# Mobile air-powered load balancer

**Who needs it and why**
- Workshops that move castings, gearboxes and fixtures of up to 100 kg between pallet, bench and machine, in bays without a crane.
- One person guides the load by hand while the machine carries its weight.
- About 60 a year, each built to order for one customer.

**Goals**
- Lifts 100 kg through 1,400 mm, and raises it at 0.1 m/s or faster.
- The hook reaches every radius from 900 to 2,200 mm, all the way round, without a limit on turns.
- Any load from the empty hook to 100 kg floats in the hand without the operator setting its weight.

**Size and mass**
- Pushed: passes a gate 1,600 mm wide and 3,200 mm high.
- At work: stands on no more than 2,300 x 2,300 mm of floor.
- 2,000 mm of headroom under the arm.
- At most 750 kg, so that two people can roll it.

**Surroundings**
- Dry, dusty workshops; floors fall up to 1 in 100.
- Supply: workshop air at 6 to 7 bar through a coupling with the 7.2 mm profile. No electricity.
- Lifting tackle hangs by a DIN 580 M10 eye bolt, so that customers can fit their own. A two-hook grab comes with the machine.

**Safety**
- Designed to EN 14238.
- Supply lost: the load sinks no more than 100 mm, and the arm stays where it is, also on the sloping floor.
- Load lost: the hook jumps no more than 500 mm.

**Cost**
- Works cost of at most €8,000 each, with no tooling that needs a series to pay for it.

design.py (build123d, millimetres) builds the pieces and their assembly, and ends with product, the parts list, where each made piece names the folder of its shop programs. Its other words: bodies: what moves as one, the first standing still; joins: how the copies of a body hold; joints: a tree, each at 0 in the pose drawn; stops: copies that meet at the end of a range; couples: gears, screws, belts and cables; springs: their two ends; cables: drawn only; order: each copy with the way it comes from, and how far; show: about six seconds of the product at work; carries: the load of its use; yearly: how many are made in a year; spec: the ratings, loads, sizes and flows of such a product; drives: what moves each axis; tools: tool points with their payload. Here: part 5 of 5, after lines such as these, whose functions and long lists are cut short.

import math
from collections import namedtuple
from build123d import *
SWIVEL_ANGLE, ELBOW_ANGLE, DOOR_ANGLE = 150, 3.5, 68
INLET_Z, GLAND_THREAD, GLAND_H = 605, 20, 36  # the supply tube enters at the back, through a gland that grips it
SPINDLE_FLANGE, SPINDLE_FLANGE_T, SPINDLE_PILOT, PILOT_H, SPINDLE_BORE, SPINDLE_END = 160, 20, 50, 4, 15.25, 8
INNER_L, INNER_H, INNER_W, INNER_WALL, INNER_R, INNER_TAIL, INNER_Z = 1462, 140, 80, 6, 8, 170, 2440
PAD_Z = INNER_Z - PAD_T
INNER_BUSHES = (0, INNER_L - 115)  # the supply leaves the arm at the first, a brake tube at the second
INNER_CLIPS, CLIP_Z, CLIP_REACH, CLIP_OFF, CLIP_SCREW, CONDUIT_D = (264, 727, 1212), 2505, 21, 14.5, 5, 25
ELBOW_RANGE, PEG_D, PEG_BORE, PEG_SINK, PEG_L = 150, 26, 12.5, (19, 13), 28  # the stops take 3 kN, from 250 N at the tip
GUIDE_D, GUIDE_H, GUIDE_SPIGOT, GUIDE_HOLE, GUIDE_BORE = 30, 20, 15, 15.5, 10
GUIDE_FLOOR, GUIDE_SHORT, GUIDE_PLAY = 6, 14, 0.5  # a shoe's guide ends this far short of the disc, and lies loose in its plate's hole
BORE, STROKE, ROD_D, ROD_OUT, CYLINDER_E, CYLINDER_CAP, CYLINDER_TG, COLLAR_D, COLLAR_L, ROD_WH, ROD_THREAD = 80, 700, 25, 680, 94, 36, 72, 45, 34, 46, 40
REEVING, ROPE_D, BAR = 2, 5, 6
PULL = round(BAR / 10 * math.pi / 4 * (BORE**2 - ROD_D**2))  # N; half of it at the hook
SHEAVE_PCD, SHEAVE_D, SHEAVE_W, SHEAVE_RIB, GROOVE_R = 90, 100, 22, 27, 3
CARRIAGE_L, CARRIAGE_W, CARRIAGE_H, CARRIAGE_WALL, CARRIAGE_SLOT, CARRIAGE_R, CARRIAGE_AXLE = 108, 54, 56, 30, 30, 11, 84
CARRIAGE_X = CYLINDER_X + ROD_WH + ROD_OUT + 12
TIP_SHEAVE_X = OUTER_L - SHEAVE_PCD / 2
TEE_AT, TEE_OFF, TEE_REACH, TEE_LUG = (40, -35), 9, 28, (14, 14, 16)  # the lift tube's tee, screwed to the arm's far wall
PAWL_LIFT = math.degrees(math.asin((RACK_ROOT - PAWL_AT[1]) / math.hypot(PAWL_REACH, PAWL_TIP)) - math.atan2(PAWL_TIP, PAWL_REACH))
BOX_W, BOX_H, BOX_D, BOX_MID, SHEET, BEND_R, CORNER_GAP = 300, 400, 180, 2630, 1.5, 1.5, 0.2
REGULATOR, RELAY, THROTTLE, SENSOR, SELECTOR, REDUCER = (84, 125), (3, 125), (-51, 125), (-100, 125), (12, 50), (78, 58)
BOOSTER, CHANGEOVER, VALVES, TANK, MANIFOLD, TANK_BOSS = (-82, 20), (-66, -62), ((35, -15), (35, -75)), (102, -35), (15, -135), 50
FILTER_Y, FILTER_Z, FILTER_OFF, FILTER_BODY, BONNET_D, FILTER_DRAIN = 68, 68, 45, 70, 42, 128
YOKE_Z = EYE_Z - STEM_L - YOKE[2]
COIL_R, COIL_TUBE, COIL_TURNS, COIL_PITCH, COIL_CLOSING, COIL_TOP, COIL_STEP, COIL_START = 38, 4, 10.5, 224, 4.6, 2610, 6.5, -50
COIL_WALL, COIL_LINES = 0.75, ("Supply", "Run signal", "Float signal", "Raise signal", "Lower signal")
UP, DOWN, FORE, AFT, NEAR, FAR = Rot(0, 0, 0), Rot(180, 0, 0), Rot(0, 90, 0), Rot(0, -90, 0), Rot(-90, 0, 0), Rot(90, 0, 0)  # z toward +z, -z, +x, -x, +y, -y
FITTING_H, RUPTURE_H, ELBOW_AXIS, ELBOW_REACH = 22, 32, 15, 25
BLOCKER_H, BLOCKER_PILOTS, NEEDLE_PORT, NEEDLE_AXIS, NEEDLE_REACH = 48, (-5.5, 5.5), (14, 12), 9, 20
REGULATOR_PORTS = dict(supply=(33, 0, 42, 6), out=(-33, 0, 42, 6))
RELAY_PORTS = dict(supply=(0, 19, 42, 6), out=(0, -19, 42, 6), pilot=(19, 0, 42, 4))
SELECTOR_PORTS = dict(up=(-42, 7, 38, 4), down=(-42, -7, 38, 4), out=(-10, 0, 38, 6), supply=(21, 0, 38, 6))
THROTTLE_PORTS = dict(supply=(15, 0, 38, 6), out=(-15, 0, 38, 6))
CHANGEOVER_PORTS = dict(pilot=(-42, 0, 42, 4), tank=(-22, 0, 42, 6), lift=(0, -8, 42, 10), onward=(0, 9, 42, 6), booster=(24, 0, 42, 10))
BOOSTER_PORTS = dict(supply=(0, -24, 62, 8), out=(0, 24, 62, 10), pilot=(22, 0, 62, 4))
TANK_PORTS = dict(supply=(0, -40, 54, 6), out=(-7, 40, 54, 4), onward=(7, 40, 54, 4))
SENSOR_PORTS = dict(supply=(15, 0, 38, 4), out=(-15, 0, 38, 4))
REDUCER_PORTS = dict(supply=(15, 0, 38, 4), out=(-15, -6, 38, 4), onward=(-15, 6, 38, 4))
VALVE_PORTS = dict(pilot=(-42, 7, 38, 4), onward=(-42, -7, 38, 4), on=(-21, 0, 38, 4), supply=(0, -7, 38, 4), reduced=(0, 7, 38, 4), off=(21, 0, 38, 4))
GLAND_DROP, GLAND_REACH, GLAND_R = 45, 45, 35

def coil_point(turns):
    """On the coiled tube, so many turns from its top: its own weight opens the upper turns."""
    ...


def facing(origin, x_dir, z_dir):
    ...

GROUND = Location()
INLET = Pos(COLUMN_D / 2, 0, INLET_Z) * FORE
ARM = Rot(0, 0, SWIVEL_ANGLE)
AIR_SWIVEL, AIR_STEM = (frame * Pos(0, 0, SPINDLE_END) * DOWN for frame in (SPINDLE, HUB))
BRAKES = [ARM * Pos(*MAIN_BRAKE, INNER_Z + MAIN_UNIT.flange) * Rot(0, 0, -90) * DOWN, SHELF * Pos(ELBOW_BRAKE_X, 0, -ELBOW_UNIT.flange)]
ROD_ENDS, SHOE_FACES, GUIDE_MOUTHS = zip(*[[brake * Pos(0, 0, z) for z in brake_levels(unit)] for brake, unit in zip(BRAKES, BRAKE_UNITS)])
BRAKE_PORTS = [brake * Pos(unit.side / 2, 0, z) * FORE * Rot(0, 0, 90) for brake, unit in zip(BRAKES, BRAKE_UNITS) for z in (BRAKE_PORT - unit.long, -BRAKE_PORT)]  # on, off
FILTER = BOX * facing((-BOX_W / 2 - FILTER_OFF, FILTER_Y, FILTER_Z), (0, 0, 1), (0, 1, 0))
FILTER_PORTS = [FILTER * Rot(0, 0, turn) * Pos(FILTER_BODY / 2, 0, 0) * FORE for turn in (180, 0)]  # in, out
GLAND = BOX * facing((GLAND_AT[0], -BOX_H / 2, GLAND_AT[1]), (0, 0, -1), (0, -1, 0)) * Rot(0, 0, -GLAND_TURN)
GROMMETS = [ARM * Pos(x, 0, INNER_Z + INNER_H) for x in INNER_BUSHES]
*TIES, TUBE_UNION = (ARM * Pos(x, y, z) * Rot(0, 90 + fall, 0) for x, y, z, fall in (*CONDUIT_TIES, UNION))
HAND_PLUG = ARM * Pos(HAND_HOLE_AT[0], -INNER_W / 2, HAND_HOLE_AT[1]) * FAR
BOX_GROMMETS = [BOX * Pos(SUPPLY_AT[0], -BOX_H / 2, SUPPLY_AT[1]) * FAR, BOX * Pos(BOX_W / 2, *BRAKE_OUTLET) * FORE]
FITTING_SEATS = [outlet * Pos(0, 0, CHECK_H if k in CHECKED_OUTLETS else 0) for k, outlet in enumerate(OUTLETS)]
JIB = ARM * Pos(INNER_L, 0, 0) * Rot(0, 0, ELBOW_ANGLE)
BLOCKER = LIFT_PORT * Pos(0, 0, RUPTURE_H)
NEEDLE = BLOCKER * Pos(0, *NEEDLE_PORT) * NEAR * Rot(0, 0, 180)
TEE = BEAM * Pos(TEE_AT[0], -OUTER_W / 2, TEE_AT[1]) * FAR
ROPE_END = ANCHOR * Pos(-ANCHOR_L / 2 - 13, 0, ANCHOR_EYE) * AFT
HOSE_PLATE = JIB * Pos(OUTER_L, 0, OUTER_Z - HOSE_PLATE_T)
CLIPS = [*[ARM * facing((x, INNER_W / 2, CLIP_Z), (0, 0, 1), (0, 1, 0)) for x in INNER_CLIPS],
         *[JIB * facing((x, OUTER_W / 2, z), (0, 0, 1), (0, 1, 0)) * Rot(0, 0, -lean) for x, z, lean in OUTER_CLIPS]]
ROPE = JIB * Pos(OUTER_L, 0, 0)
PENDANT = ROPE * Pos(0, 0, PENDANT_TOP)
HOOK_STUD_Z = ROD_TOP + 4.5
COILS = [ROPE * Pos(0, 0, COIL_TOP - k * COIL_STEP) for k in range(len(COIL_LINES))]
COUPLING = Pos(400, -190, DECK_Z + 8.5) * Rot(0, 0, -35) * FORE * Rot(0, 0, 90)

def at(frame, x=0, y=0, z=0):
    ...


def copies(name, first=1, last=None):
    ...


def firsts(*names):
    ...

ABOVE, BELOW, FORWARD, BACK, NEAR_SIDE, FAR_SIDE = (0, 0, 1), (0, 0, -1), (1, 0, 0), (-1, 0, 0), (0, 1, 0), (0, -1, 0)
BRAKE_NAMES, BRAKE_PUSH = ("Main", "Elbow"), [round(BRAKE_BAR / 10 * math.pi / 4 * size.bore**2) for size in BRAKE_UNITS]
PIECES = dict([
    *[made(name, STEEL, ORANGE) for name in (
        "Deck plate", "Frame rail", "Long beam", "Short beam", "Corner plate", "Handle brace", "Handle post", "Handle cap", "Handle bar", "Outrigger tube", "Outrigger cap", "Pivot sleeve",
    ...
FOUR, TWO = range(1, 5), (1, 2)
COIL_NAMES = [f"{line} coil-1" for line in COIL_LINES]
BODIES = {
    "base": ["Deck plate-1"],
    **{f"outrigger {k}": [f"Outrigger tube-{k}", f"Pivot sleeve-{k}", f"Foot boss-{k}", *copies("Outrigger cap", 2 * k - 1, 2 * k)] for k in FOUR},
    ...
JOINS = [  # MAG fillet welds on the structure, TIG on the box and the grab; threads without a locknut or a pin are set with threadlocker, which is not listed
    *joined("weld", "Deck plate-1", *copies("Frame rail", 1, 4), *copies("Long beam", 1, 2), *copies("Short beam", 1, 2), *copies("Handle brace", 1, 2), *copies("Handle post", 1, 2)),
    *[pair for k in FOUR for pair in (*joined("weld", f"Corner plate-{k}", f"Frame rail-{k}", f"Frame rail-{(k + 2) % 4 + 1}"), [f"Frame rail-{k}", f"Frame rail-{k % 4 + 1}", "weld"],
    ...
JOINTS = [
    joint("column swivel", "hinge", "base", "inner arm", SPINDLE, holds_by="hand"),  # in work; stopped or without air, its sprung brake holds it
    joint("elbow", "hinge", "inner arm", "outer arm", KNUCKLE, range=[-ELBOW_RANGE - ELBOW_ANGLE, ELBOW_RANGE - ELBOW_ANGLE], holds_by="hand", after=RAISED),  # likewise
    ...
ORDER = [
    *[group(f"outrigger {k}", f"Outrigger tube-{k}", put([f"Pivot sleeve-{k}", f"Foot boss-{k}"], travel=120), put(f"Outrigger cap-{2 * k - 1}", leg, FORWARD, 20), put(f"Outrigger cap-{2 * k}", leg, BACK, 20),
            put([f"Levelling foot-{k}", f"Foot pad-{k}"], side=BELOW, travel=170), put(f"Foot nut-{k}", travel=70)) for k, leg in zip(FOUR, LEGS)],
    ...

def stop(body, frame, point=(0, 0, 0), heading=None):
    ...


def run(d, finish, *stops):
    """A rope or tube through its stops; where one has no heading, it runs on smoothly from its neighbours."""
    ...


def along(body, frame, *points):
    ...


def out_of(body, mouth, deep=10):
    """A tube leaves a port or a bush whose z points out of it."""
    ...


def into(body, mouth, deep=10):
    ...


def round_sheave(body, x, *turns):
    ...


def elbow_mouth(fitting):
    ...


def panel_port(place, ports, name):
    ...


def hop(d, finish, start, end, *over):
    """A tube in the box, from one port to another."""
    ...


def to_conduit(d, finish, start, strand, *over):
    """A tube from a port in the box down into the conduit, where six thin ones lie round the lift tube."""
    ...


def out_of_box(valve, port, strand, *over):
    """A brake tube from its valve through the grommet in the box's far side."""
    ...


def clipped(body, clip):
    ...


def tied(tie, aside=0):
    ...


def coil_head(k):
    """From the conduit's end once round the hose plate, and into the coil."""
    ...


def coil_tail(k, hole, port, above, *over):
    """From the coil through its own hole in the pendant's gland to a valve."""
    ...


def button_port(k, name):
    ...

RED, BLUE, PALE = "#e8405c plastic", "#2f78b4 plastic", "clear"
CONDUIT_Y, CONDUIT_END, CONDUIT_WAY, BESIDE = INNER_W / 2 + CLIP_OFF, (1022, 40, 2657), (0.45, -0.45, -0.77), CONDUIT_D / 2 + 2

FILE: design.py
CONDUIT_MOUTH = JIB * facing(CONDUIT_END, (-1, -1, 0), CONDUIT_WAY)
FEEDS = [seat * Pos(0, 0, FITTING_H) for seat in FITTING_SEATS]
COLUMN_VALVE, ELBOW_VALVE = VALVES
TEE_IN, TEE_OUT, TEE_BRANCH = (TEE * Pos(0, 0, TEE_OFF) * side * Pos(0, 0, TEE_REACH) for side in (FORE, AFT, NEAR))
BRAKE_MOUTHS = [elbow_mouth(fitting) for fitting in BRAKE_PORTS]
CABLES = [
    # the rope: anchor, moving sheave, tip sheave, guide, pendant
    run(ROPE_D, "steel", stop("outer arm", ROPE_END, (0, 0, 12), ABOVE), *round_sheave("carriage", CARRIAGE_X + CARRIAGE_AXLE, 180, 225, 270, 315, 360), *round_sheave("outer arm", TIP_SHEAVE_X, 0, 45, 90),
        stop("outer arm", HOSE_PLATE, (0, 0, -GUIDE_H), BELOW), stop("pendant", PENDANT, (0, 0, HOOK_STUD_Z + 12), BELOW)),
    # supply
    run(10, PALE, *out_of("base", COUPLING * Pos(0, 0, 20)),
        *along("base", GROUND, (475, -285, 326), (437, -385, 326), (320, -428, 326), (235, -385, 328), (262, -300, 352), (360, -240, 350), (460, -270, 345), (510, -330, 385), (470, -330, 470), (378, -275, 545),
               (302, -200, 500), (296, -150, 410), (350, -115, 385), (405, -135, 445), (420, -176, 528), (402, -166, 592), (326, -86, 611), (230, -12, INLET_Z)),
        *into("base", INLET * Pos(0, 0, GLAND_H), GLAND_H + 11), stop("base", GROUND, (0, 0, INLET_Z + 80), ABOVE), *into("base", AIR_STEM * Pos(0, 0, 64))),
    run(10, RED, *out_of("inner arm", ARM * Pos(0, 0, PAD_Z + PILOT_H + FITTING_H)), *out_of("inner arm", GROMMETS[0] * Pos(0, 0, 3), 14),
        *along("inner arm", ARM, (12, 12, 2636), (42, 58, 2652), (38, 120, 2606), (-10, 180, 2560), (-90, 200, 2552), (-165, 198, 2595)), *into("inner arm", elbow_mouth(FILTER_PORTS[0]))),
    run(10, RED, *out_of("inner arm", elbow_mouth(FILTER_PORTS[1])), *along("inner arm", ARM, (-308, 192, 2560), (-298, 180, 2445), (-288, 135, 2388), (-297, 80, 2380)),
        *into("inner arm", BOX_GROMMETS[0] * Pos(0, 0, 3), 12), *into("inner arm", FEEDS[0])),
    run(6, PALE, *out_of("inner arm", FILTER * Pos(0, 0, -FILTER_DRAIN) * DOWN, 4), stop("inner arm", FILTER, (0, 0, -290), BELOW)),  # the filter's drain

    # the conduit, with its loops at the elbow
    run(CONDUIT_D, "black plastic", *out_of("inner arm", GLAND * Pos(GLAND_REACH, 0, GLAND_DROP) * FORE), *along("inner arm", ARM, (-114, 167, 2401), (-52, 155, 2436), (34, 83, 2483)),
        *clipped("inner arm", CLIPS[0]), stop("inner arm", ARM, (500, CONDUIT_Y, 2510)), *clipped("inner arm", CLIPS[1]), stop("inner arm", ARM, (950, CONDUIT_Y, 2493)), *tied(TIES[0]),
        *clipped("inner arm", CLIPS[2]), *tied(TIES[1]), *along("inner arm", ARM, (1431, 60, 2347), (1566, 60, 2290)), *along("outer arm", JIB, (210, 56, 2328), (244, 56, 2398), (228, 56, 2502), (225, 56, 2590), (286, 56, 2681)),
        *clipped("outer arm", CLIPS[3]), *along("outer arm", JIB, (502, 57, 2658), (551, 58, 2528), (642, 58, 2475), (741, 58, 2522), (795, 58, 2637)),
        *clipped("outer arm", CLIPS[4]), stop("outer arm", JIB, (963, 63, 2701)), stop("outer arm", JIB, CONDUIT_END, CONDUIT_WAY)),
    # lift line
    to_conduit(10, RED, panel_port(CHANGEOVER, CHANGEOVER_PORTS, "lift"), 0, (-93, -35, 144), (-140, -93, 158), (-117, -132, 53)),
    # it leaves the conduit over the elbow's disc, clear of the brake and the inner arm, and runs along the far side with the blocking valve's two pilot tubes
    run(10, RED, stop("outer arm", JIB, (225, 56, 2560), ABOVE), *along("outer arm", JIB, (194, 22, 2613), (165, -44, 2639)), *into("outer arm", TEE_IN)),
    run(10, RED, *out_of("outer arm", TEE_OUT), *along("outer arm", JIB, (-91, -99, 2635), (-145, -100, 2624)), *into("outer arm", BLOCKER * Pos(32, 0, 20) * FORE)),
    run(4, RED, *out_of("outer arm", TEE_BRANCH), *along("outer arm", JIB, (0, -58, 2735), (-120, -86, 2750)), *into("outer arm", NEEDLE * Pos(NEEDLE_REACH, 0, NEEDLE_AXIS) * FORE)),
    run(4, RED, stop("outer arm", JIB, (232, 55, 2560), ABOVE), *along("outer arm", JIB, (212, 11, 2606), (176, -55, 2636), (40, -68, 2674), (-140, -150, 2706)), *into("outer arm", BLOCKER * Pos(BLOCKER_PILOTS[0], 0, BLOCKER_H))),
    run(4, RED, stop("outer arm", JIB, (230, 61, 2560), ABOVE), *along("outer arm", JIB, (221, 19, 2611), (180, -59, 2631), (40, -68, 2668), (-140, -150, 2692)), *into("outer arm", BLOCKER * Pos(BLOCKER_PILOTS[1], 0, BLOCKER_H))),
    # raise and lower
    hop(6, BLUE, FEEDS[6], panel_port(REGULATOR, REGULATOR_PORTS, "supply"), (84, -90, 120), (112, 80, 120)),
    hop(6, BLUE, panel_port(REGULATOR, REGULATOR_PORTS, "out"), panel_port(RELAY, RELAY_PORTS, "supply"), (34, 131, 76), (18, 138, 76)),
    hop(6, BLUE, panel_port(RELAY, RELAY_PORTS, "out"), panel_port(SELECTOR, SELECTOR_PORTS, "supply"), (18, 78, 84)),
    hop(6, BLUE, panel_port(SELECTOR, SELECTOR_PORTS, "out"), panel_port(THROTTLE, THROTTLE_PORTS, "supply"), (-16, 88, 90)),
    hop(6, BLUE, panel_port(THROTTLE, THROTTLE_PORTS, "out"), panel_port(CHANGEOVER, CHANGEOVER_PORTS, "onward"), (-60, 85, 130), (-60, -20, 130)),
    hop(4, BLUE, panel_port(TANK, TANK_PORTS, "onward"), panel_port(RELAY, RELAY_PORTS, "pilot"), (95, 40, 110), (40, 100, 100)),
    to_conduit(4, BLUE, panel_port(SELECTOR, SELECTOR_PORTS, "up"), 3, (-61, 20, 96), (-124, -61, 79)),
    to_conduit(4, BLUE, panel_port(SELECTOR, SELECTOR_PORTS, "down"), 4, (-55, 5, 90), (-120, -64, 70)),
    # float
    hop(8, RED, FEEDS[1], panel_port(BOOSTER, BOOSTER_PORTS, "supply"), (-55, -70, 140)),
    hop(10, RED, panel_port(BOOSTER, BOOSTER_PORTS, "out"), panel_port(CHANGEOVER, CHANGEOVER_PORTS, "booster"), (-64, -21, 139)),
    hop(6, BLUE, panel_port(CHANGEOVER, CHANGEOVER_PORTS, "tank"), panel_port(TANK, TANK_PORTS, "supply"), (-48, -65, 118), (68, -75, 117)),
    hop(4, BLUE, panel_port(TANK, TANK_PORTS, "out"), panel_port(BOOSTER, BOOSTER_PORTS, "pilot"), (24, 10, 98)),
    to_conduit(4, BLUE, panel_port(CHANGEOVER, CHANGEOVER_PORTS, "pilot"), 5, (-108, -88, 73)),
    # brakes
    hop(4, RED, FEEDS[4], panel_port(COLUMN_VALVE, VALVE_PORTS, "supply"), (35, -97, 97), (33, -49, 108)),
    hop(4, RED, FEEDS[3], panel_port(ELBOW_VALVE, VALVE_PORTS, "supply"), (26, -108, 78)),
    hop(4, RED, FEEDS[5], panel_port(REDUCER, REDUCER_PORTS, "supply"), (62, -100, 125), (88, 20, 125)),
    hop(4, RED, panel_port(REDUCER, REDUCER_PORTS, "out"), panel_port(COLUMN_VALVE, VALVE_PORTS, "reduced"), (49, 22, 80)),
    hop(4, RED, panel_port(REDUCER, REDUCER_PORTS, "onward"), panel_port(ELBOW_VALVE, VALVE_PORTS, "reduced"), (48, 17, 87), (41, -31, 80)),
    run(4, RED, *out_of_box(COLUMN_VALVE, "on", 0, (37, -47, 79), (89, -98, 63)), stop("inner arm", ARM, (-205, -194, 2528)), *into("inner arm", BRAKE_MOUTHS[0])),
    run(4, RED, *out_of_box(COLUMN_VALVE, "off", 2, (77, -67, 72), (109, -119, 72)), stop("inner arm", ARM, (-205, -194, 2494)), *into("inner arm", BRAKE_MOUTHS[1])),
    run(4, RED, *out_of_box(ELBOW_VALVE, "on", 1, (33, -83, 68), (109, -113, 66)), *along("inner arm", ARM, (-205, -204, 2514), (-90, -195, 2514), (5, -115, 2492)), *into("inner arm", HAND_PLUG * Pos(0, 0, 3), 14),
        *[stop("inner arm", ARM, (x, -12, 2470), FORWARD) for x in (70, INNER_BUSHES[1] - 120)], *out_of("inner arm", GROMMETS[1] * Pos(0, 0, 3), 14),
        *along("inner arm", ARM * Pos(INNER_L, 0, 0), (-106, 36, 2604), (-38, 100, 2585), (68, 112, 2552), (150, 112, 2499), (184, 80, 2473)), *into("inner arm", BRAKE_MOUTHS[2])),
    to_conduit(4, RED, panel_port(ELBOW_VALVE, VALVE_PORTS, "off"), 1, (10, -98, 104), (-96, -122, 72)),
    # it leaves the conduit ahead of the first tie, and runs on beside it
    run(4, RED, stop("inner arm", ARM, (980, CONDUIT_Y + 8, 2492), FORWARD), *tied(TIES[0], BESIDE), stop("inner arm", CLIPS[2], (0, 0, 2 * CLIP_OFF + 2), NEAR_SIDE), *tied(TIES[1], BESIDE),
        *[stop("inner arm", TUBE_UNION, (0, 0, z), ABOVE) for z in (-18, 18)], *along("inner arm", ARM, (1465, 85, 2394), (1536, 88, 2424), (1610, 80, 2500)), *into("inner arm", BRAKE_MOUTHS[3])),
    # run line and pendant
    hop(4, BLUE, FEEDS[2], panel_port(SENSOR, SENSOR_PORTS, "supply"), (-15, -105, 155), (-80, 80, 150)),
    to_conduit(4, BLUE, panel_port(SENSOR, SENSOR_PORTS, "out"), 2, (-121, 65, 68), (-126, -135, 49)),
    to_conduit(4, BLUE, panel_port(ELBOW_VALVE, VALVE_PORTS, "onward"), 6, (-40, -106, 67), (-92, -125, 36)),
    hop(4, BLUE, panel_port(ELBOW_VALVE, VALVE_PORTS, "pilot"), panel_port(COLUMN_VALVE, VALVE_PORTS, "onward"), (-7, -45, 70)),
    *[coil_head(k) for k in range(len(COIL_LINES))],
    coil_tail(0, 0, button_port(0, "supply"), (19, 23, 75), (38, 5, -32)),
    coil_tail(1, 1, button_port(0, "out"), (29, 26, 68), (41, 13, -37)),
    coil_tail(2, 2, button_port(1, "out"), (14, 26, 63), (22, 8, -29), (-9, 16, -44)),
    coil_tail(3, 4, button_port(2, "up"), (8, 42, 63), (20, -9, -34), (-17, -23, -37)),
    coil_tail(4, 3, button_port(2, "down"), (12, 21, 62), (25, -8, -26), (-3, -14, -33)),
    run(COIL_TUBE, BLUE, *out_of("pendant", button_port(0, "onward")), *along("pendant", PENDANT, (20, 30, -42), (-22, 28, -38)), *into("pendant", button_port(1, "supply"))),
    run(COIL_TUBE, BLUE, *out_of("pendant", button_port(1, "onward")), *along("pendant", PENDANT, (-51, 30, -35), (-55, 0, -30)), *into("pendant", button_port(2, "supply"))),
]


def hoist(piston, seconds):
    turn = round(math.degrees(2 * piston / SHEAVE_PCD))
    return {"move": {"piston": piston, "moving sheave": turn, "tip sheave": REEVING * turn}, "seconds": seconds}


def swing(column, elbow, hook, seconds):
    return {"move": {"column swivel": column, "elbow": elbow, "hook swivel": hook}, "seconds": seconds}


product = {
    "name": "Mobile pneumatic rope balancer, 100 kg",
    "yearly": 60,
    "pieces": PIECES,
    "bodies": BODIES,
    "joins": JOINS,
    "joints": JOINTS,
    "stops": [{"joint": "elbow", "at": side * ELBOW_RANGE - ELBOW_ANGLE, "between": ["Stop peg-1", f"Stop buffer-{k}"]} for k, side in zip(TWO, (1, -1))]
    + [{"joint": "catch", "at": turn, "between": ["Catch pawl-1", other]} for turn, other in ((0, "Carriage-1"), (PAWL_LIFT, "Catch rack-1"))],
    "couples": [{"follows": "lift", "drive": "piston", "ratio": REEVING, "cable": True}],
    # Each coil and its two tails are one tube, tied to the hose plate and gripped by the pendant's gland; the tails are among the cables
    "springs": [{"copy": name, "from": ["outer arm", at(coil)], "to": ["pendant", at(coil, z=coil_point(COIL_TURNS)[2])]} for name, coil in zip(COIL_NAMES, COILS)]
    + [{"copy": f"{name} brake spring-1", "from": ["inner arm", at(brake, z=GUIDE_FLOOR)], "to": [shoe, at(end)]}
       for name, shoe, brake, end in zip(BRAKE_NAMES, ("column brake shoe", "elbow brake shoe"), BRAKES, ROD_ENDS)],
    "drives": [{"joint": "piston", "by": ["Lift cylinder-1", "Lift rod-1"], "rated": PULL, "peak": round(PULL * 7 / BAR), "speed": 200, "brake": True},  # the brake is the blocking valve, which traps the air, and the catch
               *[{"joint": axis, "by": firsts(f"{name} brake cylinder", f"{name} brake rod"), "rated": push, "peak": push, "speed": 20}
                 for axis, name, push in zip(("column brake", "elbow brake"), BRAKE_NAMES, BRAKE_PUSH)]],
    "tools": [{"on": "Grab yoke-1", "at": at(ROPE, z=YOKE_Z), "payload_kg": 100}],
    "carries": [{"on": copies("Grab hook", 1, 2), "newtons": 981}],
    "cables": CABLES,
    "order": ORDER,
    "show": [hoist(-400, 2), swing(70, -80, 90, 2), hoist(-240, 0.8), hoist(-400, 0.8), swing(0, 0, 0, 1.8)],
    "spec": {
        "grams": 580000,
        "size": [None, None, BOX_MID + BOX_H / 2],
        "work": [{"drive": "piston", "by": "fluid", "out": "lift", "travel": REEVING * STROKE, "newtons": 1020, "rated": PULL}],
        "flows": [{"of": "air", "bar": 7, "in": at(AIR_SWIVEL, z=50), "out": at(ARM, z=PAD_Z + PILOT_H + FITTING_H - 12), "bore": 7}],  # the supply, through the column swivel
        "loads": [{"in": "Lift cylinder-1", "bar": 7}, {"in": "Manifold-1", "bar": 7}],
    },
}
